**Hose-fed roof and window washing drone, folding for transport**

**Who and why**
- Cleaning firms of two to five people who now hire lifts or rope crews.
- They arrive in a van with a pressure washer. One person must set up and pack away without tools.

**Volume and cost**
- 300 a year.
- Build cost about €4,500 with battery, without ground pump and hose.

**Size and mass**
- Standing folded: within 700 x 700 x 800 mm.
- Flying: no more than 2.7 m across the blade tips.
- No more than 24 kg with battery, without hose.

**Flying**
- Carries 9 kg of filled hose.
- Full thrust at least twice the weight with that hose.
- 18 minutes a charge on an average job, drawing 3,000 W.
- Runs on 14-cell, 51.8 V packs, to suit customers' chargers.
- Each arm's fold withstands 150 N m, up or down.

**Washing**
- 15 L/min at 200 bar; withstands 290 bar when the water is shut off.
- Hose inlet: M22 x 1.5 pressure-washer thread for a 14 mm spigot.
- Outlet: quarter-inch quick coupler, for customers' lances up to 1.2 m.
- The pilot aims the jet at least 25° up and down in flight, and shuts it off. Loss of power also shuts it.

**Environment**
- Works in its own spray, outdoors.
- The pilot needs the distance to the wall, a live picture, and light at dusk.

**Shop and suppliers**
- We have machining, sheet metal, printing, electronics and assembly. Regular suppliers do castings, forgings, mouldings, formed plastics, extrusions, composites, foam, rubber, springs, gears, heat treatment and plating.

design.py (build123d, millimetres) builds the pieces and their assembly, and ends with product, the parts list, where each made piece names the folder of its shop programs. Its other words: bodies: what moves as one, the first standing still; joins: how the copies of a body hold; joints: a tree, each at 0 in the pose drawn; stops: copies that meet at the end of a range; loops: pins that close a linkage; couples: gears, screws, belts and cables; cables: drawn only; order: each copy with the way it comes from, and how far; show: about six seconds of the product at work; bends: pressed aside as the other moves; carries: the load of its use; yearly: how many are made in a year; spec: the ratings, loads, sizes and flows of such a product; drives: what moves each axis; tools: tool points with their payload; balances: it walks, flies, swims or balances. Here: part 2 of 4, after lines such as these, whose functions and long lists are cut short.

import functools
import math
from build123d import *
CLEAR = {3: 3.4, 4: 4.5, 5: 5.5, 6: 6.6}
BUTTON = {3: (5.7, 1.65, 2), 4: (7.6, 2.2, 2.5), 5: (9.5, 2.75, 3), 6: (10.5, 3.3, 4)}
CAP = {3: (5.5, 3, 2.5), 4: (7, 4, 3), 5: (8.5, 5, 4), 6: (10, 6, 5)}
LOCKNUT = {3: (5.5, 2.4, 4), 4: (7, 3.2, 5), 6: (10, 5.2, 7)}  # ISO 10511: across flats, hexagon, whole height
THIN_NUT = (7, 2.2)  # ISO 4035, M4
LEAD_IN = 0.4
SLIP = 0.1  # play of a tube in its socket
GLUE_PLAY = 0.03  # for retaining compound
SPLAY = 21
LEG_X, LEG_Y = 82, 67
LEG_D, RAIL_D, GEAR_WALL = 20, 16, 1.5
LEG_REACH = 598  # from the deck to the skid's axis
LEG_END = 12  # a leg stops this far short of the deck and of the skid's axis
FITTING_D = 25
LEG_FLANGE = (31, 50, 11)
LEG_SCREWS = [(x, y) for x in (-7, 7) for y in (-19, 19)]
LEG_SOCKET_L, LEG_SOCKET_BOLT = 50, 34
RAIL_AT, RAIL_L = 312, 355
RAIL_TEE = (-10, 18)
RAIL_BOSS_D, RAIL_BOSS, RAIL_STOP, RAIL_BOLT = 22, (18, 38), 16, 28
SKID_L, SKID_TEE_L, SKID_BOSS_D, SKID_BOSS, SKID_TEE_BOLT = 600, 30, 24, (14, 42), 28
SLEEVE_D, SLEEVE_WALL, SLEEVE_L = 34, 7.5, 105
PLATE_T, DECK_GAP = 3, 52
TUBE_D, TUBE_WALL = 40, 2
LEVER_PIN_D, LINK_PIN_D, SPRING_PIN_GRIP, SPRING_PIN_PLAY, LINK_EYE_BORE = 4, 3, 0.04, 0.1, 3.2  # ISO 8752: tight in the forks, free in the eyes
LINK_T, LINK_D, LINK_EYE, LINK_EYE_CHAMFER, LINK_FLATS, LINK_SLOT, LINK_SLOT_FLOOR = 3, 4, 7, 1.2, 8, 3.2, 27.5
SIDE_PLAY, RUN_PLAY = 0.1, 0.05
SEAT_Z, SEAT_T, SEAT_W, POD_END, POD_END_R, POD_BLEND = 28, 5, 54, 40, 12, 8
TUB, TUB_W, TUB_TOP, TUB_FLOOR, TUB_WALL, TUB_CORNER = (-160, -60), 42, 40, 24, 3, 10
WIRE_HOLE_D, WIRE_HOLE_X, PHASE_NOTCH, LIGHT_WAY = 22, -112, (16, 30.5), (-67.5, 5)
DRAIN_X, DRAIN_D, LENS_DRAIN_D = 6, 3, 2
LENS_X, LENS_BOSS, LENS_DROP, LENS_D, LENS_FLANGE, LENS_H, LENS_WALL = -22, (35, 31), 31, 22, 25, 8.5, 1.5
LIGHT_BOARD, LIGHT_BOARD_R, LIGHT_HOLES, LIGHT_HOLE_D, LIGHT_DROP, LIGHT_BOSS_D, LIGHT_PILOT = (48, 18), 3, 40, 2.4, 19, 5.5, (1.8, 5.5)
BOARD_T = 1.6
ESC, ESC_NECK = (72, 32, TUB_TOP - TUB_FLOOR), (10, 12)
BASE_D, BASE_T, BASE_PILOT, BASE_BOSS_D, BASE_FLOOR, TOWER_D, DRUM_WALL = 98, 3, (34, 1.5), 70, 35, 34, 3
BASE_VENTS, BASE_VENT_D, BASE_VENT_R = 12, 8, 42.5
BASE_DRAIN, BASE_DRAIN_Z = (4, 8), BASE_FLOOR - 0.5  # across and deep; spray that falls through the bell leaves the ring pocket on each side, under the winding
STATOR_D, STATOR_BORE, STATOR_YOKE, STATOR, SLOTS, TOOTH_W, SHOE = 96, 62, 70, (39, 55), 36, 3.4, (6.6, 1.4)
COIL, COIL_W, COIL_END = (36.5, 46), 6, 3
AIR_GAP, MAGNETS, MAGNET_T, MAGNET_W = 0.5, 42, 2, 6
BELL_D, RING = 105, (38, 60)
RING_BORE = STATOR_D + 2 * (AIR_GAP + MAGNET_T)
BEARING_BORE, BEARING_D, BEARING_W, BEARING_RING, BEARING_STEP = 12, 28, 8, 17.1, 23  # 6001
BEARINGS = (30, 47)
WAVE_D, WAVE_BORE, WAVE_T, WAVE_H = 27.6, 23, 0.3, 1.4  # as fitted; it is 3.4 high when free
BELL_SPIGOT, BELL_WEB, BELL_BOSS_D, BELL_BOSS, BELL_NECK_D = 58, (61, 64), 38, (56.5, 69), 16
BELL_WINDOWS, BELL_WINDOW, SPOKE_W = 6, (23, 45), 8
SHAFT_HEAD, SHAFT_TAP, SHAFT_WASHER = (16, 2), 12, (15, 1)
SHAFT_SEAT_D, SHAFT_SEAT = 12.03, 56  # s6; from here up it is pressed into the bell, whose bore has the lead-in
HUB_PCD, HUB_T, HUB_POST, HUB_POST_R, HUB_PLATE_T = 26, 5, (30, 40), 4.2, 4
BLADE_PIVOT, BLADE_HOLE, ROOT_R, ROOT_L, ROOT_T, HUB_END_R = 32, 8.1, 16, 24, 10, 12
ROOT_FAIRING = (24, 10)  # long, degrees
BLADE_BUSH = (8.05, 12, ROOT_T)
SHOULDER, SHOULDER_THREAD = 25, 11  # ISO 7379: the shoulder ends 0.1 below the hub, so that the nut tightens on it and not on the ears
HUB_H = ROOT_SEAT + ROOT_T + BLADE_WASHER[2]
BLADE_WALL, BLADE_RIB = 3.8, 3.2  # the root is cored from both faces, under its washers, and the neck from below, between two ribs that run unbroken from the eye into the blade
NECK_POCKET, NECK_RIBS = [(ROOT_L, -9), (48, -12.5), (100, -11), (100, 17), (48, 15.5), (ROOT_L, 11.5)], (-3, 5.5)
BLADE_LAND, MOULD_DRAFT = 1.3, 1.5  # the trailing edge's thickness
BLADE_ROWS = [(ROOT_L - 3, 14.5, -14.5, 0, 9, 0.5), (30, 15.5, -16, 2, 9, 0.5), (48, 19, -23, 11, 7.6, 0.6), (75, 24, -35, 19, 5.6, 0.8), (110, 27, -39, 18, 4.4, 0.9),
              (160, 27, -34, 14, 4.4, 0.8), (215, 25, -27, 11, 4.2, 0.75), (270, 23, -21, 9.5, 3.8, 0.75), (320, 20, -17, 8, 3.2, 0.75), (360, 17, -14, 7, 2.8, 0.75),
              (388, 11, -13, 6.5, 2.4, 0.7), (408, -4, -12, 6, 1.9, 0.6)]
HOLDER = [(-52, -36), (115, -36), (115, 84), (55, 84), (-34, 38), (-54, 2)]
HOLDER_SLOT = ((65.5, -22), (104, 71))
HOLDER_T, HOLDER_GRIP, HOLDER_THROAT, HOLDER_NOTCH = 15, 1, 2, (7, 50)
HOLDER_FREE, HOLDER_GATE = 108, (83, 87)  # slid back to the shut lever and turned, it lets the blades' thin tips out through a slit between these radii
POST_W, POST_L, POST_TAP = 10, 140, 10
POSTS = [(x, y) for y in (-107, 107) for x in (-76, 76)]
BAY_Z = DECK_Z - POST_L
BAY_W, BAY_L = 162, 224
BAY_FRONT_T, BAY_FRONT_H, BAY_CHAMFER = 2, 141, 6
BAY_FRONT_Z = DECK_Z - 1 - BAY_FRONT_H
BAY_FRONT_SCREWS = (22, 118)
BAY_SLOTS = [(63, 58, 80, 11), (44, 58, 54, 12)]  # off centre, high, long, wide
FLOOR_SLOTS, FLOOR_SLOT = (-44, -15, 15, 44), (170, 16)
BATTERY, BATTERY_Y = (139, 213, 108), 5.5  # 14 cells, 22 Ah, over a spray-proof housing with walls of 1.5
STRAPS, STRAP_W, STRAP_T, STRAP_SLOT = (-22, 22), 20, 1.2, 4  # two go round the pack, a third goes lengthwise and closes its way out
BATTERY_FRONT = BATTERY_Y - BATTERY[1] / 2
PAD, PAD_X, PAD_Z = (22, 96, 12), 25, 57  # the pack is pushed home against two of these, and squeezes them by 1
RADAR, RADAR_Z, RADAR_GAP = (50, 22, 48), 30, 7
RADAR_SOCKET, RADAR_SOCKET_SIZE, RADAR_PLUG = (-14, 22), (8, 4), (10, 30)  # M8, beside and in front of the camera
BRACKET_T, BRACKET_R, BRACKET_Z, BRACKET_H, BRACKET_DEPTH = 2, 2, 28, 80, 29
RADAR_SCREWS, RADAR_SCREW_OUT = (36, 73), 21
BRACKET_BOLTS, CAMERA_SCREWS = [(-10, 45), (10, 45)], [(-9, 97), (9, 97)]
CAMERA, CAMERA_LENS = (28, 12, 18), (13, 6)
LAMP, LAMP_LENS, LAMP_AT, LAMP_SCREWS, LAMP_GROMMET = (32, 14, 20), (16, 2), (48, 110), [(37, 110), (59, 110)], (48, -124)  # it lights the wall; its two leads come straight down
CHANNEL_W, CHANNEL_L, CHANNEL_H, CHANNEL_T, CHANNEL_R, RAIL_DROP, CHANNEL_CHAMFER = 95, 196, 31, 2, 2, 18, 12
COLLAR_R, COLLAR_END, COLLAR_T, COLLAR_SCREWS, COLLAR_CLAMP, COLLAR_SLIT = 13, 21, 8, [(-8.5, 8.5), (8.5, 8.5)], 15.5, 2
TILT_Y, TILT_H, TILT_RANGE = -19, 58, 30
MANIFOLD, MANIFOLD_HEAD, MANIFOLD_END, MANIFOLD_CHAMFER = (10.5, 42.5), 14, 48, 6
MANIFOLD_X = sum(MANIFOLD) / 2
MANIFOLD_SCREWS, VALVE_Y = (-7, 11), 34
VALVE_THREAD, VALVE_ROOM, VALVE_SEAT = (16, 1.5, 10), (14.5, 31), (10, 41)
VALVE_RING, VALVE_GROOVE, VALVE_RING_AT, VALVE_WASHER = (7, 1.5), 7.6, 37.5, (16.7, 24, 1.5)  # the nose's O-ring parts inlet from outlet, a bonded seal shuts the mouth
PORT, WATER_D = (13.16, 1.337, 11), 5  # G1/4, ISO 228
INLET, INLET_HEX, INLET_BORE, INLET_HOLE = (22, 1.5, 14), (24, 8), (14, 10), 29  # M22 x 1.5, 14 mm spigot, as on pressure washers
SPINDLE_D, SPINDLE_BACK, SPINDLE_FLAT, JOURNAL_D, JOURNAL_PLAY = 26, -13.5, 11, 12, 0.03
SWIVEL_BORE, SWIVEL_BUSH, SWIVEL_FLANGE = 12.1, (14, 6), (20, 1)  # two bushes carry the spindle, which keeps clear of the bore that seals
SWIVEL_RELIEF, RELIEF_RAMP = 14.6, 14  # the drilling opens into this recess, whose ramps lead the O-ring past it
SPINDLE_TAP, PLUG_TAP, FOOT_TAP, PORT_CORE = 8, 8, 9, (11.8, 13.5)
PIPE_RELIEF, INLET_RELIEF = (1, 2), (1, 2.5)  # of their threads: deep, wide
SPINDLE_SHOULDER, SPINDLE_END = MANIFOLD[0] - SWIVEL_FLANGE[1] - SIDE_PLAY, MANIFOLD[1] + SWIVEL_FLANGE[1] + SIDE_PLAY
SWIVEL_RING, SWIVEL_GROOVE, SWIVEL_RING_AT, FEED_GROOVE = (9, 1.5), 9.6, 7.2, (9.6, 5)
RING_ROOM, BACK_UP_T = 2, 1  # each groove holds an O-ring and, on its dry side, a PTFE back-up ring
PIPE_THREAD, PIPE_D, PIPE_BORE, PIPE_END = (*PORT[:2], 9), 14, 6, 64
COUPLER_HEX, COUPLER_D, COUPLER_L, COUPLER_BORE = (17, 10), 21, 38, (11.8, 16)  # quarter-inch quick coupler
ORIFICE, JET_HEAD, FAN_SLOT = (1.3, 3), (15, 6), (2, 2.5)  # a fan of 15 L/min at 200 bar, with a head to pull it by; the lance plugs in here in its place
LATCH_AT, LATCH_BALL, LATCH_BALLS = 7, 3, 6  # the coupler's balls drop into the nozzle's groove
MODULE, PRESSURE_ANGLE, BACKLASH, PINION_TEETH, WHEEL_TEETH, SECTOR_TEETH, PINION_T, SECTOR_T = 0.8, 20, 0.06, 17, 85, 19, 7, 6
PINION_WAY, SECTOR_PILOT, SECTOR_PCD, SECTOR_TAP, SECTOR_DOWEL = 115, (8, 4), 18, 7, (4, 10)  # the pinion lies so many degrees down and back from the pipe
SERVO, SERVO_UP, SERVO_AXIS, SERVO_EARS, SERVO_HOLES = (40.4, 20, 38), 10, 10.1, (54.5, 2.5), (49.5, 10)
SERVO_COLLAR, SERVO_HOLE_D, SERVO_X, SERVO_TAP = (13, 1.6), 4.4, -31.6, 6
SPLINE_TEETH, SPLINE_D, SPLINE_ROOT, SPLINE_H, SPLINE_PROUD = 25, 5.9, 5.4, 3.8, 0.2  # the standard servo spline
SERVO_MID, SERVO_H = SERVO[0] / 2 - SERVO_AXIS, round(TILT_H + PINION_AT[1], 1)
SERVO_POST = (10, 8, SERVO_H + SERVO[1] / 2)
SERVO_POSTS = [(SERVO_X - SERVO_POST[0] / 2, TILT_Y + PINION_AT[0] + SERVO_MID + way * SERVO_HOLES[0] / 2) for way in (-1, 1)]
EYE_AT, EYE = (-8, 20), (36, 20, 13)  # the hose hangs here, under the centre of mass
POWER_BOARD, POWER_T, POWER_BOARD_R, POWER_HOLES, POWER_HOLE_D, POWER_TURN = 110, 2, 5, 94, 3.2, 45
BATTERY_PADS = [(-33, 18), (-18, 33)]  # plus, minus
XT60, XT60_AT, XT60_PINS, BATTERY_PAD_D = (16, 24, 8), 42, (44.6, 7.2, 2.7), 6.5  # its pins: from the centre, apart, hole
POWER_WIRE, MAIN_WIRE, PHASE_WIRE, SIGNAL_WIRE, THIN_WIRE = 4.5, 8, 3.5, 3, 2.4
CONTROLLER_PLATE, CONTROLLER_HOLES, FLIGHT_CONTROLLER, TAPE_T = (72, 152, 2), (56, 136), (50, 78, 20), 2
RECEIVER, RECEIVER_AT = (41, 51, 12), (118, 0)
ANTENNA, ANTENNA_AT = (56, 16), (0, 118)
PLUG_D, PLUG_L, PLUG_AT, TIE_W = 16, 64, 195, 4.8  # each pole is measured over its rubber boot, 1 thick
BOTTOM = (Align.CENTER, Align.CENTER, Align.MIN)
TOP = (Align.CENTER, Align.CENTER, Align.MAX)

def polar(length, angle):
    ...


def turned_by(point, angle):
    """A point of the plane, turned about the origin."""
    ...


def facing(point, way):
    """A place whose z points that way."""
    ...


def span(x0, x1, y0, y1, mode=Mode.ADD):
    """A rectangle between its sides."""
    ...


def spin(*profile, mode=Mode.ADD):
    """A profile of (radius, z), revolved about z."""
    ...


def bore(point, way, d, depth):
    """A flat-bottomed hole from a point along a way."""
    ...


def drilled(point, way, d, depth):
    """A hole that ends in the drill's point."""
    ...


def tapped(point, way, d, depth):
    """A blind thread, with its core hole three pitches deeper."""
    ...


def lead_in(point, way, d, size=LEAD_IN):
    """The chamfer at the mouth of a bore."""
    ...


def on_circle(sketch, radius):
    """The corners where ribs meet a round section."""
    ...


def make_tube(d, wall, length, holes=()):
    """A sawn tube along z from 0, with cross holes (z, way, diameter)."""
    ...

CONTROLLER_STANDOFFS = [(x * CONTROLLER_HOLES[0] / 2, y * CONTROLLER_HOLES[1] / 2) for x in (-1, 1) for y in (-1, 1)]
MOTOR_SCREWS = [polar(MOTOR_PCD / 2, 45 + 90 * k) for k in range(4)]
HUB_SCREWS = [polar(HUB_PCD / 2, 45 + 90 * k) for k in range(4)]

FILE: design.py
def lens_body(wall):
    r = LENS_D / 2 - SLIP - wall
    with BuildPart() as body:
        with Locations((0, 0, wall - LENS_H)):
            Cone(r - 0.5, r + 0.1, LENS_H - wall, align=BOTTOM)
        fillet(body.edges().sort_by(Axis.Z)[0], 3 - wall)
        if wall:
            with Locations((0, 0, -LENS_H)):
                Cone(LENS_DRAIN_D / 2, LENS_DRAIN_D / 2 + 0.1, 2 * wall, align=BOTTOM)
        else:
            Cone(LENS_FLANGE / 2 - 0.05, LENS_FLANGE / 2, LENS_WALL, align=TOP)
    return body.part


def make_lens():
    with BuildPart() as lens:
        add(lens_body(0))
        add(lens_body(LENS_WALL), mode=Mode.SUBTRACT)
    return lens.part


def make_light_board():
    with BuildPart() as board:
        with BuildSketch():
            RectangleRounded(*LIGHT_BOARD, LIGHT_BOARD_R)
            with GridLocations(LIGHT_HOLES, 0, 2, 1):
                Circle(LIGHT_HOLE_D / 2, mode=Mode.SUBTRACT)
        extrude(amount=BOARD_T)
    return board.part


# ---------------------------------------------------------------- motor and propeller

BASE_SHOULDER = (BEARINGS[0] + BEARING_W, BEARINGS[1] - WAVE_H)
BASE_DRAINS = [((0, side * BASE_BOSS_D / 2, BASE_DRAIN_Z), (0, -side, 0)) for side in (-1, 1)]


def make_motor_base():
    foot, top, pilot, drum, seat = SEAT_Z - BASE_PILOT[1], STATOR[1], (BASE_PILOT[0] - SLIP) / 2, (STATOR_BORE - RUN_PLAY) / 2, (BEARING_D + GLUE_PLAY) / 2
    with BuildPart() as base:
        spin((seat + LEAD_IN, foot), (pilot - LEAD_IN, foot), (pilot, foot + LEAD_IN), (pilot, SEAT_Z), (BASE_D / 2, SEAT_Z), (BASE_D / 2, SEAT_Z + BASE_T),
             (BASE_BOSS_D / 2, SEAT_Z + BASE_T), (BASE_BOSS_D / 2, STATOR[0]), (drum, STATOR[0]), (drum, top - LEAD_IN), (drum - LEAD_IN, top),
             (seat + LEAD_IN, top), (seat, top - LEAD_IN), (seat, BASE_SHOULDER[1]), (BEARING_STEP / 2, BASE_SHOULDER[1]), (BEARING_STEP / 2, BASE_SHOULDER[0]),
             (seat, BASE_SHOULDER[0]), (seat, foot + LEAD_IN))
        with BuildSketch(Plane.XY.offset(BASE_FLOOR)):
            Circle(STATOR_BORE / 2 - DRUM_WALL)
            Circle(TOWER_D / 2, mode=Mode.SUBTRACT)
        extrude(amount=top, mode=Mode.SUBTRACT)
        for mouth, inward in BASE_DRAINS:
            drilled(mouth, inward, *BASE_DRAIN)
        with PolarLocations(BASE_VENT_R, BASE_VENTS, 180 / BASE_VENTS):
            Hole(BASE_VENT_D / 2, 2 * top)
        with Locations(*MOTOR_SCREWS):
            Hole(2, 2 * top)
    return base.part


def make_motor_shaft():
    r, head, end, top = BEARING_BORE / 2, SHAFT_HEAD[0] / 2 - 0.025, BEARINGS[0], BELL_BOSS[1]
    with BuildPart() as shaft:
        spin((0, end), (r - LEAD_IN, end), (r, end + LEAD_IN), (r, SHAFT_SEAT), (SHAFT_SEAT_D / 2, SHAFT_SEAT), (SHAFT_SEAT_D / 2, top), (head, top),
             (head, top + SHAFT_HEAD[1] - LEAD_IN), (head - LEAD_IN, top + SHAFT_HEAD[1]), (0, top + SHAFT_HEAD[1]))
        tapped((0, 0, end), (0, 0, 1), 5, SHAFT_TAP)
    return shaft.part


def make_bell():
    hole, neck, spigot, top = BEARING_BORE / 2, BEARINGS[1] + BEARING_W, (RING_BORE - RUN_PLAY) / 2, BELL_BOSS[1]
    with BuildPart() as bell:
        spin((hole, neck), (BELL_NECK_D / 2, neck), (BELL_NECK_D / 2, BELL_BOSS[0]), (BELL_BOSS_D / 2, BELL_BOSS[0]), (BELL_BOSS_D / 2, BELL_WEB[0]),
             (spigot - MAGNET_T, BELL_WEB[0]), (spigot - MAGNET_T, BELL_SPIGOT), (spigot - LEAD_IN, BELL_SPIGOT), (spigot, BELL_SPIGOT + LEAD_IN), (spigot, RING[1]),
             (BELL_D / 2, RING[1]), (BELL_D / 2, BELL_WEB[1] - 1.5), (BELL_D / 2 - 1.5, BELL_WEB[1]), (BELL_BOSS_D / 2, BELL_WEB[1]), (BELL_BOSS_D / 2, top), (hole, top))
        lead_in((0, 0, top), (0, 0, -1), BEARING_BORE)
        with BuildSketch(Plane.XY.offset(RING[1])) as windows:
            Circle(BELL_WINDOW[1])
            Circle(BELL_WINDOW[0], mode=Mode.SUBTRACT)
            with PolarLocations(BELL_D / 4, BELL_WINDOWS, 180 / BELL_WINDOWS):
                Rectangle(BELL_D / 2, SPOKE_W, mode=Mode.SUBTRACT)
            fillet(windows.vertices(), 4.2)
        extrude(amount=top, mode=Mode.SUBTRACT)
        with Locations(*HUB_SCREWS):
            Hole(2, 2 * top)
    return bell.part


def make_stator_core():
    with BuildPart() as core:
        with BuildSketch(Plane.XY.offset(STATOR[0])):
            Circle(STATOR_YOKE / 2)
            with PolarLocations(STATOR_D / 2 - 0.12, SLOTS):
                Rectangle((STATOR_D - STATOR_YOKE) / 2 + 1, TOOTH_W, align=(Align.MAX, Align.CENTER))
                Rectangle(SHOE[1], SHOE[0], align=(Align.MAX, Align.CENTER))
            Circle(STATOR_BORE / 2, mode=Mode.SUBTRACT)
        extrude(amount=STATOR[1] - STATOR[0])
    return core.part


def make_stator_winding():
    """A coil on each tooth, and the ring of leads that joins them."""
    middle, height = sum(STATOR) / 2, STATOR[1] - STATOR[0]
    with BuildPart(mode=Mode.PRIVATE) as coil:
        with BuildSketch(Plane.YZ.offset(COIL[0])):
            with Locations((0, middle)):
                Rectangle(COIL_W, height + 2 * COIL_END)
                Rectangle(TOOTH_W, height, mode=Mode.SUBTRACT)
        extrude(amount=COIL[1] - COIL[0])
    with BuildPart() as winding:
        with PolarLocations(0, SLOTS):
            add(coil.part)
        spin((COIL[0] - 1, STATOR[0] - COIL_END + 0.5), (COIL[0] + 2, STATOR[0] - COIL_END + 0.5), (COIL[0] + 2, STATOR[0] - 0.5), (COIL[0] - 1, STATOR[0] - 0.5))
    return winding.part


def make_magnet_ring():
    with BuildPart() as ring:
        spin((RING_BORE / 2, RING[0]), (BELL_D / 2, RING[0]), (BELL_D / 2, RING[1]), (RING_BORE / 2, RING[1]))
        with BuildSketch(Plane.XY.offset(STATOR[0])):
            with PolarLocations(STATOR_D / 2 + AIR_GAP, MAGNETS):
                Rectangle(MAGNET_T + 0.2, MAGNET_W, align=(Align.MIN, Align.CENTER))
        extrude(amount=STATOR[1] - STATOR[0])
    return ring.part


def hub_outline():
    with BuildSketch() as plan:
        RectangleRounded(*HUB_POST, HUB_POST_R)
        SlotCenterToCenter(2 * BLADE_PIVOT, 2 * HUB_END_R)
        fillet([v for v in plan.vertices() if abs(abs(v.Y) - HUB_END_R) < 1e-3 and abs(v.X) < BLADE_PIVOT - 1], 3.2)
        with Locations(*HUB_SCREWS):
            Circle(CLEAR[4] / 2, mode=Mode.SUBTRACT)
        with GridLocations(2 * BLADE_PIVOT, 0, 2, 1):
            Circle(BLADE_HOLE / 2, mode=Mode.SUBTRACT)
        Circle(SHAFT_HEAD[0] / 2, mode=Mode.SUBTRACT)
    return plan.sketch


def make_hub():
    with BuildPart() as hub:
        extrude(hub_outline(), HUB_H)
        with BuildSketch(Plane.XY.offset(HUB_T)):
            Rectangle(4 * BLADE_PIVOT, 2 * BLADE_PIVOT)
            RectangleRounded(*HUB_POST, HUB_POST_R, mode=Mode.SUBTRACT)
        extrude(amount=HUB_H, mode=Mode.SUBTRACT)
    return hub.part


def make_hub_plate():
    with BuildPart() as plate:
        extrude(hub_outline(), HUB_PLATE_T)
    return plate.part


def aerofoil(row, hand):
    """A blade's section. It is sheared to its pitch, so that its edges lie on the mould's parting."""
    x, nose, tail, pitch, thick, above = row
    shares = [(k / 8) ** 2 for k in range(9)]

    def point(u, part):
        y = nose + (tail - nose) * u
        full = 2.969 * math.sqrt(u) - 1.26 * u - 3.516 * u ** 2 + 2.843 * u ** 3 - 1.036 * u ** 4
        return Vector(x, hand * y, y * math.tan(math.radians(pitch)) + part * (thick - BLADE_LAND / 2) * full + math.copysign(BLADE_LAND / 2, part) * math.sqrt(u))

    points = [point(u, above) for u in shares[::-1]] + [point(u, above - 1) for u in shares[1:]]
    return Wire([Edge.make_spline(points, parameters=list(range(len(points)))), Edge.make_line(points[-1], points[0])])


@functools.cache
def blade_loft(hand):
    return Solid.make_loft([aerofoil(row, hand) for row in BLADE_ROWS])


@functools.cache
def neck_pocket(hand):
    """Its floor follows the blade's back."""
    with BuildPart() as pocket:
        with BuildSketch(Plane.XY.offset(ROOT_T / 2)) as plan:
            Polygon(*[(x, hand * y) for x, y in NECK_POCKET[::hand]], align=None)
            for y in NECK_RIBS:
                span(0, BLADE_ROWS[-1][0], hand * y - BLADE_RIB / 2, hand * y + BLADE_RIB / 2, mode=Mode.SUBTRACT)
            fillet(plan.vertices(), 2)
        extrude(plan.sketch, -2 * ROOT_T, taper=-MOULD_DRAFT / 2)
        with Locations((0, 0, -BLADE_WALL)):
            add(blade_loft(hand), mode=Mode.INTERSECT)
    return pocket.part


@functools.cache
def make_blade(hand):
    """x runs from the pivot to the tip. Hand 1 turns anticlockwise, seen from above."""
    with BuildPart() as blade:
        with BuildSketch() as root:
            Circle(ROOT_R)
            span(0, ROOT_L, -ROOT_R, ROOT_R)
        extrude(root.sketch, ROOT_T / 2, both=True, taper=MOULD_DRAFT)
        with BuildSketch(Plane.YZ.offset(ROOT_L - 0.5)) as end:  # the root is faired into the neck
            flank = ROOT_R - 0.1 - ROOT_T / 2 * math.tan(math.radians(MOULD_DRAFT))
            Polygon(*[(side * y, side * z) for side in (1, -1) for y, z in ((flank, -ROOT_T / 2), (ROOT_R - 0.1, 0), (flank, ROOT_T / 2))], align=None)
        extrude(end.sketch, ROOT_FAIRING[0], taper=ROOT_FAIRING[1])
        with BuildSketch() as cored:
            rim, run_out = ROOT_R - BLADE_RIB, ROOT_L + ROOT_FAIRING[0]
            Circle(rim)
            span(0, run_out, -rim, rim)
            Circle(BLADE_BUSH[1] / 2 + BLADE_RIB, mode=Mode.SUBTRACT)
            for y in NECK_RIBS:
                span(0, run_out, hand * y - BLADE_RIB / 2, hand * y + BLADE_RIB / 2, mode=Mode.SUBTRACT)
            fillet(on_circle(cored.sketch_local, BLADE_BUSH[1] / 2 + BLADE_RIB), 2)
        for side in (-1, 1):
            extrude(Pos(0, 0, side * ROOT_T / 2) * cored.sketch, (ROOT_T - BLADE_WALL) / 2, dir=(0, 0, -side), taper=MOULD_DRAFT, mode=Mode.SUBTRACT)
        add(blade_loft(hand))
        add(neck_pocket(hand), mode=Mode.SUBTRACT)
        Hole(BLADE_BUSH[1] / 2)
    return blade.part


def make_blade_ccw():
    return make_blade(1)


def make_blade_cw():
    return make_blade(-1)


def make_blade_holder():
    (x0, y0), (x1, y1) = HOLDER_SLOT
    with BuildPart() as holder:
        with BuildSketch() as plan:
            Polygon(*HOLDER, align=None)
            span(x0, x1, y0, y1, mode=Mode.SUBTRACT)
            fillet(plan.vertices(), 4)
            Circle((TUBE_D - HOLDER_GRIP) / 2, mode=Mode.SUBTRACT)
            for turn in (0, 90):
                Rectangle(*HOLDER_NOTCH, rotation=turn, mode=Mode.SUBTRACT)
            span(-2 * TUBE_D, 0, -HOLDER_THROAT / 2, HOLDER_THROAT / 2, mode=Mode.SUBTRACT)
        extrude(amount=HOLDER_T)
        with BuildSketch():  # the gate
            Circle(HOLDER_GATE[1])
            Circle(HOLDER_GATE[0], mode=Mode.SUBTRACT)
            span(0, x1, 2 * y0, 0, mode=Mode.INTERSECT)
        extrude(amount=HOLDER_T, mode=Mode.SUBTRACT)
    return holder.part


# ---------------------------------------------------------------- landing gear

UPRIGHT = Vector(math.sin(math.radians(SPLAY)), 0, math.cos(math.radians(SPLAY)))  # in a leg's frame
INWARD = Vector(-UPRIGHT.Z, 0, UPRIGHT.X)
LEG_BOLTS = (LEG_SOCKET_BOLT, RAIL_AT, LEG_REACH - SKID_TEE_BOLT)


def cross_hole(point, way=(0, 1, 0)):
    bore(Vector(point) - Vector(way) * FITTING_D, way, CLEAR[3], 2 * FITTING_D)


def make_leg_socket():
    with BuildPart() as socket:
        with BuildSketch(Plane.XY.offset(-LEG_FLANGE[2])):
            RectangleRounded(*LEG_FLANGE[:2], 5)
        extrude(amount=2 * LEG_FLANGE[2])
        Cylinder(FITTING_D / 2, LEG_SOCKET_L, align=TOP)
        split(bisect_by=Plane((0, 0, 0), z_dir=UPRIGHT), keep=Keep.BOTTOM)
        bore((0, 0, -LEG_END), (0, 0, -1), LEG_D + SLIP, LEG_SOCKET_L)
        lead_in((0, 0, -LEG_SOCKET_L), (0, 0, 1), LEG_D + SLIP)
        cross_hole((0, 0, -LEG_SOCKET_BOLT))
        for x, y in LEG_SCREWS:
            bore(Vector(0, y, 0) - INWARD * x, -UPRIGHT, 4, 2 * LEG_FLANGE[2])
    return socket.part


def make_leg():
    """Along z from its lower end."""
    return make_tube(LEG_D, GEAR_WALL, LEG_REACH - 2 * LEG_END, [(LEG_REACH - LEG_END - at, (0, 1, 0), CLEAR[3]) for at in LEG_BOLTS])


def make_rail_tee():
    with BuildPart() as tee:
        with BuildSketch(Plane.XY.offset(RAIL_TEE[0])):
            Circle(FITTING_D / 2)
            span(-RAIL_BOSS[1], 0, -FITTING_D / 2, FITTING_D / 2)
        extrude(amount=RAIL_TEE[1] - RAIL_TEE[0])
        split(bisect_by=Plane(INWARD * RAIL_BOSS[0], z_dir=INWARD), keep=Keep.BOTTOM)
        with Locations(facing(INWARD * RAIL_BOSS[0], INWARD)):
            Cylinder(RAIL_BOSS_D / 2, RAIL_BOSS[1] - RAIL_BOSS[0], align=BOTTOM)
        bore((0, 0, RAIL_TEE[0]), (0, 0, 1), LEG_D + SLIP, 2 * FITTING_D)
        lead_in((0, 0, RAIL_TEE[0]), (0, 0, 1), LEG_D + SLIP)
        bore(INWARD * RAIL_STOP, INWARD, RAIL_D + SLIP, RAIL_BOSS[1])
        lead_in(INWARD * RAIL_BOSS[1], -INWARD, RAIL_D + SLIP)
        cross_hole((0, 0, 0))
        cross_hole(INWARD * RAIL_BOLT)
    return tee.part


RAIL_BOLT_X = LEG_X + RAIL_AT * UPRIGHT.X - RAIL_BOLT


def make_rail():
    return make_tube(RAIL_D, GEAR_WALL, RAIL_L, [(RAIL_L / 2 + side * RAIL_BOLT_X, (0, 1, 0), CLEAR[3]) for side in (-1, 1)])


def make_skid_tee():
    with BuildPart() as tee:
        with BuildSketch(Plane.XZ):
            Circle(FITTING_D / 2)
            span(-FITTING_D / 2, FITTING_D / 2, 0, SKID_BOSS[0])
            Circle((LEG_D + SLIP) / 2, mode=Mode.SUBTRACT)
        extrude(amount=SKID_TEE_L / 2, both=True)
        with Locations((0, 0, SKID_BOSS[0])):
            Cylinder(SKID_BOSS_D / 2, SKID_BOSS[1] - SKID_BOSS[0], align=BOTTOM)
        bore((0, 0, LEG_END), (0, 0, 1), LEG_D + SLIP, SKID_BOSS[1])
        lead_in((0, 0, SKID_BOSS[1]), (0, 0, -1), LEG_D + SLIP)
        for end in (-1, 1):
            lead_in((0, end * SKID_TEE_L / 2, 0), (0, -end, 0), LEG_D + SLIP)
        cross_hole((0, 0, SKID_TEE_BOLT))
        cross_hole((0, 0, 0), (1, 0, 0))
    return tee.part


def make_skid():
    return make_tube(LEG_D, GEAR_WALL, SKID_L, [(SKID_L / 2 + end * LEG_Y, (1, 0, 0), CLEAR[3]) for end in (-1, 1)])


def make_skid_sleeve():
    return make_tube(SLEEVE_D, SLEEVE_WALL, SLEEVE_L)


# ---------------------------------------------------------------- battery bay

def make_bay_post():
    """The rear posts carry the same cross holes as the front ones."""
    with BuildPart() as post:
        Box(POST_W, POST_W, POST_L, align=BOTTOM)
        tapped((0, 0, 0), (0, 0, 1), 4, POST_TAP)
        tapped((0, 0, POST_L), (0, 0, -1), 4, POST_TAP)
        for z in BAY_FRONT_SCREWS:
            bore((0, -POST_W / 2, z + BAY_FRONT_Z - BAY_Z), (0, 1, 0), 3, POST_W)
    return post.part


def make_bay_floor():
    with BuildPart() as floor:
        with BuildSketch():
            RectangleRounded(BAY_W, BAY_L, 3)
            with Locations(*[(x, 0) for x in FLOOR_SLOTS]):
                SlotOverall(*FLOOR_SLOT, rotation=90, mode=Mode.SUBTRACT)
            with Locations(*[(side * (BATTERY[0] + STRAP_SLOT) / 2, y) for side in (-1, 1) for y in STRAPS]):
                SlotCenterToCenter(STRAP_W + 1, STRAP_SLOT, rotation=90, mode=Mode.SUBTRACT)
            with Locations((0, BATTERY_FRONT - STRAP_SLOT / 2)):
                SlotCenterToCenter(STRAP_W + 1, STRAP_SLOT, mode=Mode.SUBTRACT)
            with Locations(*POSTS):
                Circle(CLEAR[4] / 2, mode=Mode.SUBTRACT)
        extrude(amount=PLATE_T)
    return floor.part


def make_bay_front():
    with BuildPart() as front:
        with BuildSketch() as plan:
            span(-BAY_W / 2, BAY_W / 2, 0, BAY_FRONT_H)
            chamfer(plan.vertices().group_by(Axis.Y)[0], BAY_CHAMFER)
            for x, y, length, width in BAY_SLOTS:
                with Locations((-x, y), (x, y)):
                    SlotOverall(length, width, rotation=90, mode=Mode.SUBTRACT)
            with Locations(*BRACKET_BOLTS, *CAMERA_SCREWS, *LAMP_SCREWS, *[(x, z) for x, _ in POSTS[:2] for z in BAY_FRONT_SCREWS]):
                Circle(CLEAR[3] / 2, mode=Mode.SUBTRACT)
        extrude(amount=BAY_FRONT_T)
    return front.part


def make_battery_pad():
    with BuildPart() as pad:
        with BuildSketch():
            RectangleRounded(*PAD[:2], 4)
        extrude(amount=PAD[2])
    return pad.part


def channel_section(width, height, t, r):
    """A U of sheet with its web on y = 0 and its flanges toward +y."""
    with BuildSketch() as section:
        RectangleRounded(width, 4 * height, r + t, align=(Align.CENTER, Align.MIN))
        with Locations((0, t)):
            RectangleRounded(width - 2 * t, 4 * height - 2 * t, r, align=(Align.CENTER, Align.MIN), mode=Mode.SUBTRACT)
        span(-width, width, 0, height, mode=Mode.INTERSECT)
    return section.sketch


BRACKET_W = RADAR[0] + 2 * BRACKET_T


def make_radar_bracket():
    """It lies on the bay's front plate, and shares that plate's x and y."""
    with BuildPart() as bracket:
        extrude(Plane.XZ.offset(-BRACKET_Z) * channel_section(BRACKET_W, BRACKET_DEPTH, BRACKET_T, BRACKET_R), BRACKET_H, dir=(0, 1, 0))
        for x, y in BRACKET_BOLTS + CAMERA_SCREWS:
            bore((x, y, 0), (0, 0, 1), CLEAR[3], BRACKET_T)
        for y in RADAR_SCREWS:
            bore((-BRACKET_W, y, RADAR_SCREW_OUT), (1, 0, 0), CLEAR[3], 2 * BRACKET_W)
    return bracket.part


# ---------------------------------------------------------------- spray unit

CHANNEL_HOLES = [*((MANIFOLD_X, TILT_Y + y, CLEAR[4]) for y in MANIFOLD_SCREWS), *((x, y, CLEAR[4]) for x, y in SERVO_POSTS), (*EYE_AT, CLEAR[6]), (MANIFOLD_X, TILT_Y + VALVE_Y, INLET_HOLE)]
FLANGE_HOLES = [(end * LEG_Y + y, RAIL_DROP - z, d) for end in (-1, 1) for y, z, d in ((0, 0, RAIL_D + 0.4), *((y, z, CLEAR[3]) for y, z in COLLAR_SCREWS))]
SLANT = Vector(0, 1, -1).normalized()  # the drilling from the swivel to the valve
SLANT_START = (2 * MANIFOLD_HEAD - MANIFOLD_CHAMFER) / math.sqrt(2)
SLANT_L = SLANT_START + (VALVE_Y - 6) * math.sqrt(2)


def make_spray_channel():
    """Lies on its back here: z runs down from its top face."""
    with BuildPart() as channel:
        extrude(Plane.XZ * channel_section(CHANNEL_W, CHANNEL_H, CHANNEL_T, CHANNEL_R), CHANNEL_L / 2, both=True)
        chamfer(channel.edges().filter_by(Axis.X).group_by(Axis.Z)[-1], CHANNEL_CHAMFER)
        for x, y, d in CHANNEL_HOLES:
            bore((-x, y, 0), (0, 0, 1), d, CHANNEL_T)
        for y, z, d in FLANGE_HOLES:
            bore((-CHANNEL_W, y, z), (1, 0, 0), d, 2 * CHANNEL_W)
    return channel.part


def make_rail_collar():
    """Its slit points to the middle of the channel."""
    with BuildPart() as collar:
        with BuildSketch() as plan:
            span(-COLLAR_R, COLLAR_END, -COLLAR_R, COLLAR_R)
            fillet(plan.vertices().group_by(Axis.X)[0].sort_by(Axis.Y)[0], COLLAR_R)
            fillet(plan.vertices().group_by(Axis.Y)[-1], 1)
            Circle((RAIL_D + RUN_PLAY) / 2, mode=Mode.SUBTRACT)
            span(0, COLLAR_END, -COLLAR_SLIT / 2, COLLAR_SLIT / 2, mode=Mode.SUBTRACT)
            with Locations(*COLLAR_SCREWS):
                Circle(1.5, mode=Mode.SUBTRACT)
        extrude(amount=COLLAR_T)
        for z, inward in ((0, 1), (COLLAR_T, -1)):
            lead_in((0, 0, z), (0, 0, inward), RAIL_D + RUN_PLAY)
        bore((COLLAR_CLAMP, 0, COLLAR_T / 2), (0, 1, 0), 3, COLLAR_R)
        bore((COLLAR_CLAMP, 0, COLLAR_T / 2), (0, -1, 0), CLEAR[3], COLLAR_R)
    return collar.part


def make_manifold():
    head, cut, valve = MANIFOLD_HEAD, MANIFOLD_CHAMFER, (MANIFOLD_X, VALVE_Y, 0)
    with BuildPart() as block:
        with BuildSketch(Plane.YZ.offset(MANIFOLD[0])) as side:
            Polygon((-head, -TILT_H), (MANIFOLD_END, -TILT_H), (MANIFOLD_END, 0), (head, 0), (head, head - cut), (head - cut, head), (cut - head, head), (-head, head - cut), align=None)
            fillet([v for v in side.vertices() if abs(v.X - head) + abs(v.Y) < 1e-3], 5.2)
        extrude(amount=MANIFOLD[1] - MANIFOLD[0])
        bore((0, 0, 0), (1, 0, 0), SWIVEL_BORE, 2 * MANIFOLD[1])
        for x, inward in zip(MANIFOLD, (1, -1)):
            bore((x, 0, 0), (inward, 0, 0), SWIVEL_BUSH[0], SWIVEL_BUSH[1] - SWIVEL_FLANGE[1])
            lead_in((x, 0, 0), (inward, 0, 0), SWIVEL_BUSH[0])
        with BuildSketch() as recess:
            ramp = (SWIVEL_RELIEF - JOURNAL_D) / 2 / math.tan(math.radians(RELIEF_RAMP))
            Polygon((MANIFOLD_X - ramp, 0), (MANIFOLD_X + ramp, 0), (MANIFOLD_X + ramp, JOURNAL_D / 2), (MANIFOLD_X, SWIVEL_RELIEF / 2), (MANIFOLD_X - ramp, JOURNAL_D / 2), align=None)
        revolve(recess.sketch, Axis.X, mode=Mode.SUBTRACT)
        bore(valve, (0, 0, -1), VALVE_THREAD[0], VALVE_THREAD[2])
        drilled(valve, (0, 0, -1), *VALVE_ROOM)
        bore(valve, (0, 0, -1), VALVE_SEAT[0], TILT_H)
        port = (MANIFOLD_X, VALVE_Y, -TILT_H)
        bore(port, (0, 0, 1), PORT[0], PORT[2])
        drilled(port, (0, 0, 1), *PORT_CORE)
        mouth = Vector(MANIFOLD_X, 0, 0) - SLANT * SLANT_START
        drilled(mouth, SLANT, WATER_D, SLANT_L)
        bore(mouth, SLANT, 6, PLUG_TAP)
        for y in MANIFOLD_SCREWS:
            tapped((MANIFOLD_X, y, -TILT_H), (0, 0, 1), 4, FOOT_TAP)
    return block.part


def spline_outline(play=0):
    """The servo's spline, or with play its socket."""
    return [polar(((SPLINE_ROOT if k % 2 else SPLINE_D) + play) / 2, 180 * k / SPLINE_TEETH) for k in range(2 * SPLINE_TEETH)]


def seal_groove(at, dry):
    """The ends of the groove for an O-ring at that place, with its back-up ring on the dry side."""
    return sorted((at - dry * RING_ROOM / 2, at + dry * (RING_ROOM / 2 + BACK_UP_T)))


SPINDLE_GROOVES = [*((SWIVEL_GROOVE, *seal_groove(MANIFOLD_X + side * SWIVEL_RING_AT, side)) for side in (-1, 1)), (FEED_GROOVE[0], MANIFOLD_X - FEED_GROOVE[1] / 2, MANIFOLD_X + FEED_GROOVE[1] / 2)]
SECTOR_SCREWS, SECTOR_DOWEL_AT = [(0, side * SECTOR_PCD / 2) for side in (-1, 1)], (-SECTOR_PCD / 2, 0)
DOWEL_DEPTH = SECTOR_DOWEL[1] / 2


def make_spindle():
    """Along z, which is the tilt axis; the pipe leaves toward +x."""
    r, journal, pilot, tip = SPINDLE_D / 2, (JOURNAL_D - JOURNAL_PLAY) / 2, (SECTOR_PILOT[0] - RUN_PLAY) / 2, SPINDLE_BACK - SECTOR_PILOT[1]
    with BuildPart() as spindle:
        spin((0, tip), (pilot - LEAD_IN, tip), (pilot, tip + LEAD_IN), (pilot, SPINDLE_BACK), (r - 0.5, SPINDLE_BACK), (r, SPINDLE_BACK + 0.5), (r, SPINDLE_SHOULDER), (journal, SPINDLE_SHOULDER),
             (journal, SPINDLE_END - LEAD_IN), (journal - LEAD_IN, SPINDLE_END), (0, SPINDLE_END))
        for root, low, high in SPINDLE_GROOVES:
            spin((root / 2, low), (r, low), (r, high), (root / 2, high), mode=Mode.SUBTRACT)
        with Locations((SPINDLE_FLAT, 0, 0)):
            Box(r, 2 * r, 4 * r, align=(Align.MIN, Align.CENTER, Align.CENTER), mode=Mode.SUBTRACT)
        drilled((0, 0, SPINDLE_END), (0, 0, -1), WATER_D, SPINDLE_END)
        bore((0, 0, SPINDLE_END), (0, 0, -1), 6, SPINDLE_TAP)
        bore((0, -r, MANIFOLD_X), (0, 1, 0), 4, 2 * r)
        bore((SPINDLE_FLAT, 0, 0), (-1, 0, 0), PORT[0], PORT[2])
        drilled((SPINDLE_FLAT, 0, 0), (-1, 0, 0), *PORT_CORE)
        for at in SECTOR_SCREWS:
            tapped((*at, SPINDLE_BACK), (0, 0, 1), 4, SECTOR_TAP)
        drilled((*SECTOR_DOWEL_AT, SPINDLE_BACK), (0, 0, 1), SECTOR_DOWEL[0], DOWEL_DEPTH + 1)
    return spindle.part


def gear_teeth(teeth, count):
    """So many involute teeth of a wheel, about +x, each from its root circle to its tip."""
    pitch, angle = MODULE * teeth / 2, math.radians(PRESSURE_ANGLE)
    base, root, tip = pitch * math.cos(angle), pitch - 1.25 * MODULE, pitch + MODULE

    def flank(r, side):
        roll = math.acos(min(base / r, 1))
        return polar(r, side * math.degrees((math.pi * MODULE / 2 - BACKLASH) / (2 * pitch) + math.tan(angle) - angle - math.tan(roll) + roll))

    radii = [max(base, root) + (tip - max(base, root)) * (k / 5) ** 1.5 for k in range(6)]
    with BuildSketch(mode=Mode.PRIVATE) as tooth:
        with BuildLine():
            for side in (-1, 1):
                Spline(*[flank(r, side) for r in radii])
            Line(flank(tip, -1), flank(tip, 1))
            Polyline(flank(radii[0], -1), turned_by((root - MODULE / 2, 0), math.degrees(math.atan2(*flank(radii[0], -1)[::-1]))),
                     turned_by((root - MODULE / 2, 0), math.degrees(math.atan2(*flank(radii[0], 1)[::-1]))), flank(radii[0], 1))
        make_face()
    return [tooth.sketch.rotate(Axis.Z, 360 / teeth * (k - (count - 1) / 2)) for k in range(count)]

def sector_outline(radius):
    """A hub and a wedge that ends in the middle of a gap on each side."""
    half = 180 * SECTOR_TEETH / WHEEL_TEETH
    with BuildSketch() as plan:
        Circle(radius)
        Polygon((0, 0), polar(2 * radius, -half), polar(2 * radius, half), align=None, mode=Mode.INTERSECT)
        Circle(SPINDLE_D / 2)
        fillet(on_circle(plan.sketch_local, SPINDLE_D / 2), 5)
        with Locations(*[turned_by(p, -PINION_WAY) for p in SECTOR_SCREWS]):
            Circle(CLEAR[4] / 2, mode=Mode.SUBTRACT)
    return plan.sketch


SECTOR_BORES = [((0, 0), SECTOR_PILOT[0]), (turned_by(SECTOR_DOWEL_AT, -PINION_WAY), SECTOR_DOWEL[0] + GLUE_PLAY)]


def make_tilt_sector():
    """Its middle tooth points to +x."""
    with BuildPart() as sector:
        with BuildSketch():
            add(sector_outline(MODULE * (WHEEL_TEETH / 2 - 1.25)))
            add(gear_teeth(WHEEL_TEETH, SECTOR_TEETH))
        extrude(amount=SECTOR_T)
        for at, d in SECTOR_BORES:
            bore((*at, 0), (0, 0, 1), d, SECTOR_T)
    return sector.part


def make_spray_pipe():
    """Along z, measured from the tilt axis. G1/4 at both ends."""
    d, _, length = PIPE_THREAD
    root, wide, ends = d / 2 - PIPE_RELIEF[0], PIPE_RELIEF[1], []
    for shoulder, way in ((SPINDLE_FLAT, -1), (PIPE_END, 1)):
        tip = shoulder + way * length
        ends.append([(PIPE_D / 2, shoulder), (root, shoulder), (root, shoulder + way * wide), (d / 2, shoulder + way * wide), (d / 2, tip - way * PIPE_RELIEF[0]), (root, tip), (PIPE_BORE / 2, tip)])
    with BuildPart() as pipe:
        spin(*ends[0][::-1], *ends[1])
    return pipe.part


def make_inlet_nipple():
    """The hexagon's top lies on z = 0."""
    port, stub, foot = PORT[0] / 2, INLET[0] / 2, -INLET_HEX[1] - INLET[2]
    deep, wide = INLET_RELIEF
    with BuildPart() as nipple:
        with BuildSketch():
            RegularPolygon(INLET_HEX[0] / 2, 6, major_radius=False)
        extrude(amount=-INLET_HEX[1])
        spin((0, 0), (port - deep, 0), (port - deep, wide), (port, wide), (port, PORT[2] - deep), (port - deep, PORT[2]), (0, PORT[2]))
        spin((0, foot), (stub - deep, foot), (stub, foot + deep), (stub, -INLET_HEX[1] - wide), (stub - deep, -INLET_HEX[1] - wide), (stub - deep, -INLET_HEX[1]), (0, -INLET_HEX[1]))
        bore((0, 0, foot), (0, 0, 1), PIPE_BORE, PORT[2] - foot)
        bore((0, 0, foot), (0, 0, 1), *INLET_BORE)
    return nipple.part


def make_servo_post():
    with BuildPart() as post:
        Box(*SERVO_POST, align=BOTTOM)
        tapped((0, 0, 0), (0, 0, 1), 4, FOOT_TAP)
        for side in (-1, 1):
            bore((SERVO_POST[0] / 2, 0, SERVO_H + side * SERVO_HOLES[1] / 2), (-1, 0, 0), 4, SERVO_POST[0])
    return post.part


# ---------------------------------------------------------------- electronics

def make_power_board():
    with BuildPart() as board:
        with BuildSketch():
            RectangleRounded(POWER_BOARD, POWER_BOARD, POWER_BOARD_R)
            with GridLocations(POWER_HOLES, POWER_HOLES, 2, 2):
                Circle(POWER_HOLE_D / 2, mode=Mode.SUBTRACT)
            with Locations(*BATTERY_PADS):
                Circle(BATTERY_PAD_D / 2, mode=Mode.SUBTRACT)
            with PolarLocations(XT60_PINS[0], 4):
                with GridLocations(0, XT60_PINS[1], 1, 2):
                    Circle(XT60_PINS[2] / 2, mode=Mode.SUBTRACT)
        extrude(amount=POWER_T)
    return board.part


def make_controller_plate():
    with BuildPart() as plate:
        with BuildSketch():
            RectangleRounded(*CONTROLLER_PLATE[:2], 8)
            with Locations(*CONTROLLER_STANDOFFS):
                Circle(CLEAR[3] / 2, mode=Mode.SUBTRACT)
        extrude(amount=CONTROLLER_PLATE[2])
    return plate.part


# ---------------------------------------------------------------- bought units

def make_case(size, radius, sockets=()):
    """A closed unit standing on z = 0, with sockets (point, way in, width, height) let into its sides."""
    with BuildPart() as case:
        Box(*size, align=BOTTOM)
        fillet(case.edges().filter_by(Axis.Z), radius)
        for point, way, width, height in sockets:
            with Locations(Plane(point, x_dir=Vector(way).cross(Vector(0, 0, 1)), z_dir=way)):
                Box(width, height, 2, align=BOTTOM, mode=Mode.SUBTRACT)
    return case.part


def make_speed_controller():
    """Bedded on the tub's floor, it covers both wire holes; its potted nose fills the notch for the phase leads."""
    with BuildPart() as case:
        add(make_case(ESC, 2))
        with BuildSketch():
            span(0, ESC[0] / 2 + ESC_NECK[0], -ESC_NECK[1] / 2, ESC_NECK[1] / 2)
        extrude(amount=ESC[2])
        with BuildSketch(Plane.XY.offset(PHASE_NOTCH[1] - TUB_FLOOR)):
            span(0, (TUB[1] - TUB[0]) / 2, (SLIP - PHASE_NOTCH[0]) / 2, (PHASE_NOTCH[0] - SLIP) / 2)
        extrude(amount=TUB_TOP - PHASE_NOTCH[1])
    return case.part


def make_flight_controller():
    return make_case(FLIGHT_CONTROLLER, 4, [((side * FLIGHT_CONTROLLER[0] / 2, y, FLIGHT_CONTROLLER[2] / 2), (-side, 0, 0), 9, 5) for side in (-1, 1) for y in (-28, -14, 0, 14, 28)])


def make_receiver():
    return make_case(RECEIVER, 3, [((-RECEIVER[0] / 2, 0, RECEIVER[2] / 2), (1, 0, 0), 30, 6)])


def make_antenna():
    with BuildPart() as antenna:
        Cylinder(ANTENNA[0] / 2, ANTENNA[1], align=BOTTOM)
        fillet(antenna.edges().sort_by(Axis.Z)[-1], 6)
    return antenna.part


def make_battery():
    with BuildPart() as battery:
        Box(*BATTERY, align=BOTTOM)
        fillet(battery.edges(), 3)
    return battery.part


def make_strap(length, over=0):
    """Round the battery and the floor, whose top lies on z = 0; it passes over other straps of that thickness."""
    high = BATTERY[2] + PLATE_T + 2 * over
    with BuildPart() as strap:
        with BuildSketch(Plane.XZ):
            with Locations((0, (BATTERY[2] - PLATE_T) / 2)):
                RectangleRounded(length + 2 * STRAP_T, high + 2 * STRAP_T, STRAP_T)
                Rectangle(length, high, mode=Mode.SUBTRACT)
        extrude(amount=STRAP_W / 2, both=True)
    return strap.part


def make_radar():
    """In the frame of the bay's front plate."""
    with BuildPart() as radar:
        with Locations((0, RADAR_Z + RADAR[2] / 2, BRACKET_T + RADAR_GAP)):
            Box(RADAR[0], RADAR[2], RADAR[1], align=BOTTOM)
        fillet(radar.edges().filter_by(Axis.Z) + radar.edges().group_by(Axis.Z)[-1], 2)
        with Locations(facing((RADAR_SOCKET[0], RADAR_Z + RADAR[2], RADAR_SOCKET[1]), (0, 1, 0))):
            Cylinder(RADAR_SOCKET_SIZE[0] / 2, RADAR_SOCKET_SIZE[1], align=BOTTOM)
        for y in RADAR_SCREWS:
            for side in (-1, 1):
                bore((side * RADAR[0] / 2, y, RADAR_SCREW_OUT), (-side, 0, 0), 3, 6)
    return radar.part


def make_radar_plug():
    """Its coupling nut stands on z = 0."""
    r, length = RADAR_PLUG[0] / 2, RADAR_PLUG[1]
    with BuildPart() as plug:
        spin((0, 0), (r, 0), (r, 9), (r - 0.5, 9), (r - 0.5, length - 9), (SIGNAL_WIRE - 0.5, length), (0, length))
        bore((0, 0, 0), (0, 0, 1), *RADAR_SOCKET_SIZE)
    return plug.part


def make_camera():
    with BuildPart() as camera:
        Box(CAMERA[0], CAMERA[2], CAMERA[1], align=BOTTOM)
        fillet(camera.edges().filter_by(Axis.Z), 2)
        Cylinder(CAMERA_LENS[0] / 2, CAMERA[1] + CAMERA_LENS[1], align=BOTTOM)
        bore((0, 0, CAMERA[1] + CAMERA_LENS[1]), (0, 0, -1), CAMERA_LENS[0] - 4, 1)
        for x, _ in CAMERA_SCREWS:
            bore((x, 0, 0), (0, 0, 1), 3, 6)
    return camera.part


def make_wall_lamp():
    with BuildPart() as lamp:
        Box(LAMP[0], LAMP[2], LAMP[1], align=BOTTOM)
        fillet(lamp.edges().filter_by(Axis.Z), 2)
        bore((0, 0, LAMP[1]), (0, 0, -1), *LAMP_LENS)
        for x, _ in LAMP_SCREWS:
            bore((x - LAMP_AT[0], 0, 0), (0, 0, 1), 3, 6)
    return lamp.part


def make_servo_case():
    """The ears' underside lies on z = 0 and the output's axis is z."""
    with BuildPart() as case:
        with Locations((SERVO_MID, 0, SERVO_UP)):
            Box(*SERVO, align=TOP)
        fillet(case.edges().filter_by(Axis.Z), 1)
        with BuildSketch():
            with Locations((SERVO_MID, 0)):
                RectangleRounded(SERVO_EARS[0] + 2, SERVO[1], 1.6)
                with GridLocations(*SERVO_HOLES, 2, 2):
                    Circle(SERVO_HOLE_D / 2, mode=Mode.SUBTRACT)
        extrude(amount=SERVO_EARS[1])
        Cylinder(SERVO_COLLAR[0] / 2, SERVO_UP + SERVO_COLLAR[1], align=BOTTOM)
        bore((0, 0, SERVO_UP - 4), (0, 0, 1), SPLINE_D + SLIP, 8)
    return case.part


def make_servo_output():
    with BuildPart() as shaft:
        with Locations((0, 0, SERVO_UP - 4)):
            Cylinder((SPLINE_D + RUN_PLAY) / 2, 4 + SERVO_COLLAR[1], align=BOTTOM)
        with BuildSketch(Plane.XY.offset(SERVO_UP + SERVO_COLLAR[1])):
            Polygon(*spline_outline(), align=None)
        extrude(amount=SPLINE_H)
        bore((0, 0, SERVO_UP + SERVO_COLLAR[1] + SPLINE_H), (0, 0, -1), 3, SERVO_TAP)
    return shaft.part


def make_tilt_pinion():
    """A tooth points to +x; the spline enters at z = 0."""
    with BuildPart() as pinion:
        with BuildSketch():
            Circle(MODULE * (PINION_TEETH / 2 - 1.25))
            add(gear_teeth(PINION_TEETH, PINION_TEETH))
            Circle(CLEAR[3] / 2, mode=Mode.SUBTRACT)
        extrude(amount=PINION_T)
        with BuildSketch():
            Polygon(*spline_outline(RUN_PLAY), align=None)
        extrude(amount=SPLINE_H - SPLINE_PROUD, mode=Mode.SUBTRACT)
    return pinion.part


def make_valve():
    """Screw-in cartridge with its coil; the manifold's top lies on z = 0. Water enters at the nose and leaves by the cross holes."""
    (d, _, length), nose, seat = VALVE_THREAD, VALVE_SEAT[0] / 2 - 0.02, VALVE_WASHER[2]
    low, high = seal_groove(-VALVE_RING_AT, 1)
    with BuildPart() as valve:
        with BuildSketch(Plane.XY.offset(seat)):
            RegularPolygon(11, 6, major_radius=False)
        extrude(amount=7)
        spin((0, -VALVE_SEAT[1]), (nose - LEAD_IN, -VALVE_SEAT[1]), (nose, LEAD_IN - VALVE_SEAT[1]), (nose, low), (VALVE_GROOVE / 2, low), (VALVE_GROOVE / 2, high), (nose, high), (nose, 1 - length),
             (d / 2, 1 - length), (d / 2, seat), (6, seat), (6, 16), (15, 16), (15, 48), (6, 48), (6, 53), (0, 53))
        bore((0, 0, -VALVE_SEAT[1]), (0, 0, 1), WATER_D, 19)
        bore((-d, 0, 15 - VALVE_SEAT[1]), (1, 0, 0), WATER_D - 0.5, 2 * d)
        bore((0, -d, 15 - VALVE_SEAT[1]), (0, 1, 0), WATER_D - 0.5, 2 * d)
    return valve.part


def make_coupler():
    nut = COUPLER_HEX[1]
    with BuildPart() as coupler:
        with BuildSketch():
            RegularPolygon(COUPLER_HEX[0] / 2, 6, major_radius=False)
        extrude(amount=nut)
        r = COUPLER_D / 2
        spin((0, nut), (8, nut), (8, nut + 6), (r - 1, nut + 6), (r, nut + 7), (r, COUPLER_L - 9), (r - 0.8, COUPLER_L - 8), (r - 0.8, COUPLER_L - 6), (r, COUPLER_L - 5), (r, COUPLER_L - 2), (r - 1, COUPLER_L - 1),
             (8, COUPLER_L - 1), (8, COUPLER_L), (0, COUPLER_L))
        bore((0, 0, 0), (0, 0, 1), PIPE_BORE, COUPLER_L)
        bore((0, 0, 0), (0, 0, 1), PIPE_THREAD[0], PIPE_THREAD[2] + 2)
        bore((0, 0, COUPLER_L), (0, 0, -1), *COUPLER_BORE)
        with Locations((0, 0, COUPLER_L - LATCH_AT)):
            with PolarLocations((COUPLER_BORE[0] + LATCH_BALL / 3) / 2, LATCH_BALLS, 180 / LATCH_BALLS):
                Sphere(LATCH_BALL / 2)
    return coupler.part


def make_jet_nozzle():
    """It plugs into the coupler, whose mouth lies on z = 0."""
    r, deep, head, tip = (COUPLER_BORE[0] - RUN_PLAY) / 2, COUPLER_BORE[1], JET_HEAD[0] / 2, JET_HEAD[1]
    with BuildPart() as jet:
        spin((PIPE_BORE / 2, -deep), (r, -deep), (r, 2), (head, 2), (head, tip - 1), (head - 1, tip), (ORIFICE[0] / 2, tip), (ORIFICE[0] / 2, 0), (PIPE_BORE / 2, -ORIFICE[1]))
        with Locations((0, 0, tip)):
            Box(JET_HEAD[0], *FAN_SLOT, align=TOP, mode=Mode.SUBTRACT)
        with Locations((0, 0, -LATCH_AT)):
            Torus((COUPLER_BORE[0] + LATCH_BALL / 3) / 2, (LATCH_BALL + RUN_PLAY) / 2, mode=Mode.SUBTRACT)
    return jet.part


def make_battery_plug():
    """Two poles of a mated pair, side by side in their boot."""
    with BuildPart() as plug:
        with BuildSketch():
            SlotCenterToCenter(PLUG_D, PLUG_D)
        extrude(amount=PLUG_L / 2, both=True)
        chamfer(plug.edges().group_by(Axis.Z)[0] + plug.edges().group_by(Axis.Z)[-1], 1)
    return plug.part


def make_cable_tie():
    """Round a leg and the aircraft's half of the plug in front of it."""
    with BuildPart() as tie:
        with BuildSketch() as plan:
            span(-PLUG_D, PLUG_D, LEG_D / 2, LEG_D / 2 + PLUG_D)
            span(-LEG_D / 2, LEG_D / 2, -LEG_D / 2, LEG_D / 2)
            Polygon((-LEG_D / 2, 0), (LEG_D / 2, 0), (PLUG_D, LEG_D / 2 + 1), (-PLUG_D, LEG_D / 2 + 1), align=None)
            fillet(plan.vertices().group_by(Axis.Y)[0], LEG_D / 2 - 0.1)
            fillet(plan.vertices().group_by(Axis.Y)[-1], PLUG_D / 2 - 0.1)
            inside = plan.sketch_local
            offset(amount=1.2)
            span(-3, 3, -LEG_D / 2 - 5, -LEG_D / 2)
            add(inside, mode=Mode.SUBTRACT)
        extrude(amount=TIE_W / 2, both=True)
    return tie.part


# ---------------------------------------------------------------- standard parts

@functools.cache
def make_screw(d, length, button=True):
    """ISO 7380 button head or ISO 4762 cap screw."""
    across, high, key = (BUTTON if button else CAP)[d]
    r, tip = across / 2, 0.12 * d
    head = [(r, 0.15 * high), (0.9 * r, 0.42 * high), (0.7 * r, 0.75 * high), (0.44 * r, high)] if button else [(r, 0.9 * high), (0.9 * r, high)]
    with BuildPart() as screw:
        spin((0, -length), (d / 2 - tip, -length), (d / 2, tip - length), (d / 2, 0), (r, 0), *head, (0, high))
        with BuildSketch(Plane.XY.offset(high)):
            RegularPolygon(key / 2, 6, major_radius=False)
        extrude(amount=-0.55 * high, mode=Mode.SUBTRACT)
    return screw.part


def make_set_screw(d, length):
    with BuildPart() as screw:
        spin((0, -length), (0.39 * d, -length), (d / 2, 0.11 * d - length), (d / 2, 0), (0, 0))
        with BuildSketch():
            RegularPolygon(d / 4, 6, major_radius=False)
        extrude(amount=-0.39 * length, mode=Mode.SUBTRACT)
    return screw.part


def make_tapping_screw():
    with BuildPart() as screw:
        spin((0, -6.5), (0.2, -6.5), (1.1, -4.7), (1.1, 0), (2.1, 0), (2.1, 1.1), (1.4, 1.8), (0, 1.8))
    return screw.part


def make_shoulder_screw():
    """ISO 7379, 8 x 25, M6; the head's underside lies on z = 0."""
    tip = -SHOULDER - SHOULDER_THREAD
    with BuildPart() as screw:
        spin((0, tip), (2.4, tip), (3, tip + 0.6), (3, -SHOULDER), (4, -SHOULDER), (4, 0), (6.5, 0), (6.5, 5), (6, 5.5), (0, 5.5))
        with BuildSketch(Plane.XY.offset(5.5)):
            RegularPolygon(2, 6, major_radius=False)
        extrude(amount=-3.3, mode=Mode.SUBTRACT)
    return screw.part


@functools.cache
def make_locknut(d):
    flats, hexagon, high = LOCKNUT[d]
    with BuildPart() as nut:
        with BuildSketch():
            RegularPolygon(flats / 2, 6, major_radius=False)
        extrude(amount=hexagon)
        spin((0, hexagon), (0.47 * flats, hexagon), (0.47 * flats, high - 0.5), (0.4 * flats, high), (0, high))
        Hole(d / 2)
    return nut.part


def make_thin_nut():
    with BuildPart() as nut:
        with BuildSketch():
            RegularPolygon(THIN_NUT[0] / 2, 6, major_radius=False)
        extrude(amount=THIN_NUT[1])
        Hole(LINK_D / 2)
    return nut.part


def make_dowel(d, length):
    with BuildPart() as dowel:
        Cylinder(d / 2, length, align=BOTTOM)
        chamfer(dowel.edges().filter_by(GeomType.CIRCLE), 0.3)
    return dowel.part


def make_ring(inside, outside, high):
    """A washer, a spacer or a ring of a bearing, standing on z = 0."""
    with BuildPart() as ring:
        Cylinder(outside / 2, high, align=BOTTOM)
        Hole(inside / 2)
    return ring.part


def make_back_up_ring(inside, outside):
    """Split, so that it opens over its shaft."""
    with BuildPart() as ring:
        add(make_ring(inside, outside, BACK_UP_T))
        Box(outside, SLIP, BACK_UP_T, align=(Align.MIN, Align.CENTER, Align.MIN), mode=Mode.SUBTRACT)
    return ring.part


def make_spring_pin(d, length):
    """ISO 8752, sprung into its hole; free, it is 0.4 larger. The slot lies in the line of the load."""
    r, wall = (d + SPRING_PIN_GRIP) / 2, 0.2 * d
    with BuildPart() as pin:
        spin((r - wall, 0), (r - wall / 2, 0), (r, wall), (r, length - wall), (r - wall / 2, length), (r - wall, length))
        Box(d, 0.12 * d, length, align=(Align.MIN, Align.CENTER, Align.MIN), mode=Mode.SUBTRACT)
    return pin.part


def make_o_ring(inside, cord):
    with BuildPart() as ring:
        Torus((inside + cord) / 2, cord / 2)
    return ring.part


def make_bush(hole, d, length, flange):
    """The flange's underside lies on z = 0."""
    end, r = flange[1] - length, flange[0] / 2
    with BuildPart() as bush:
        spin((hole / 2, end), (d / 2 - 0.3, end), (d / 2, end + 0.5), (d / 2, 0), (r, 0), (r, flange[1]), (hole / 2 + 0.3, flange[1]), (hole / 2, flange[1] - 0.5))
    return bush.part


def make_wave_washer(inside, outside, t, high):
    wave = (high - t) / 2
    rims = [Edge.make_spline([(*polar(d / 2, 10 * i), wave + wave * math.cos(math.radians(30 * i))) for i in range(36)], periodic=True) for d in (inside, outside)]
    with BuildPart() as washer:
        extrude(Face.make_surface_from_curves(*rims), amount=t, dir=(0, 0, 1))
    return washer.part
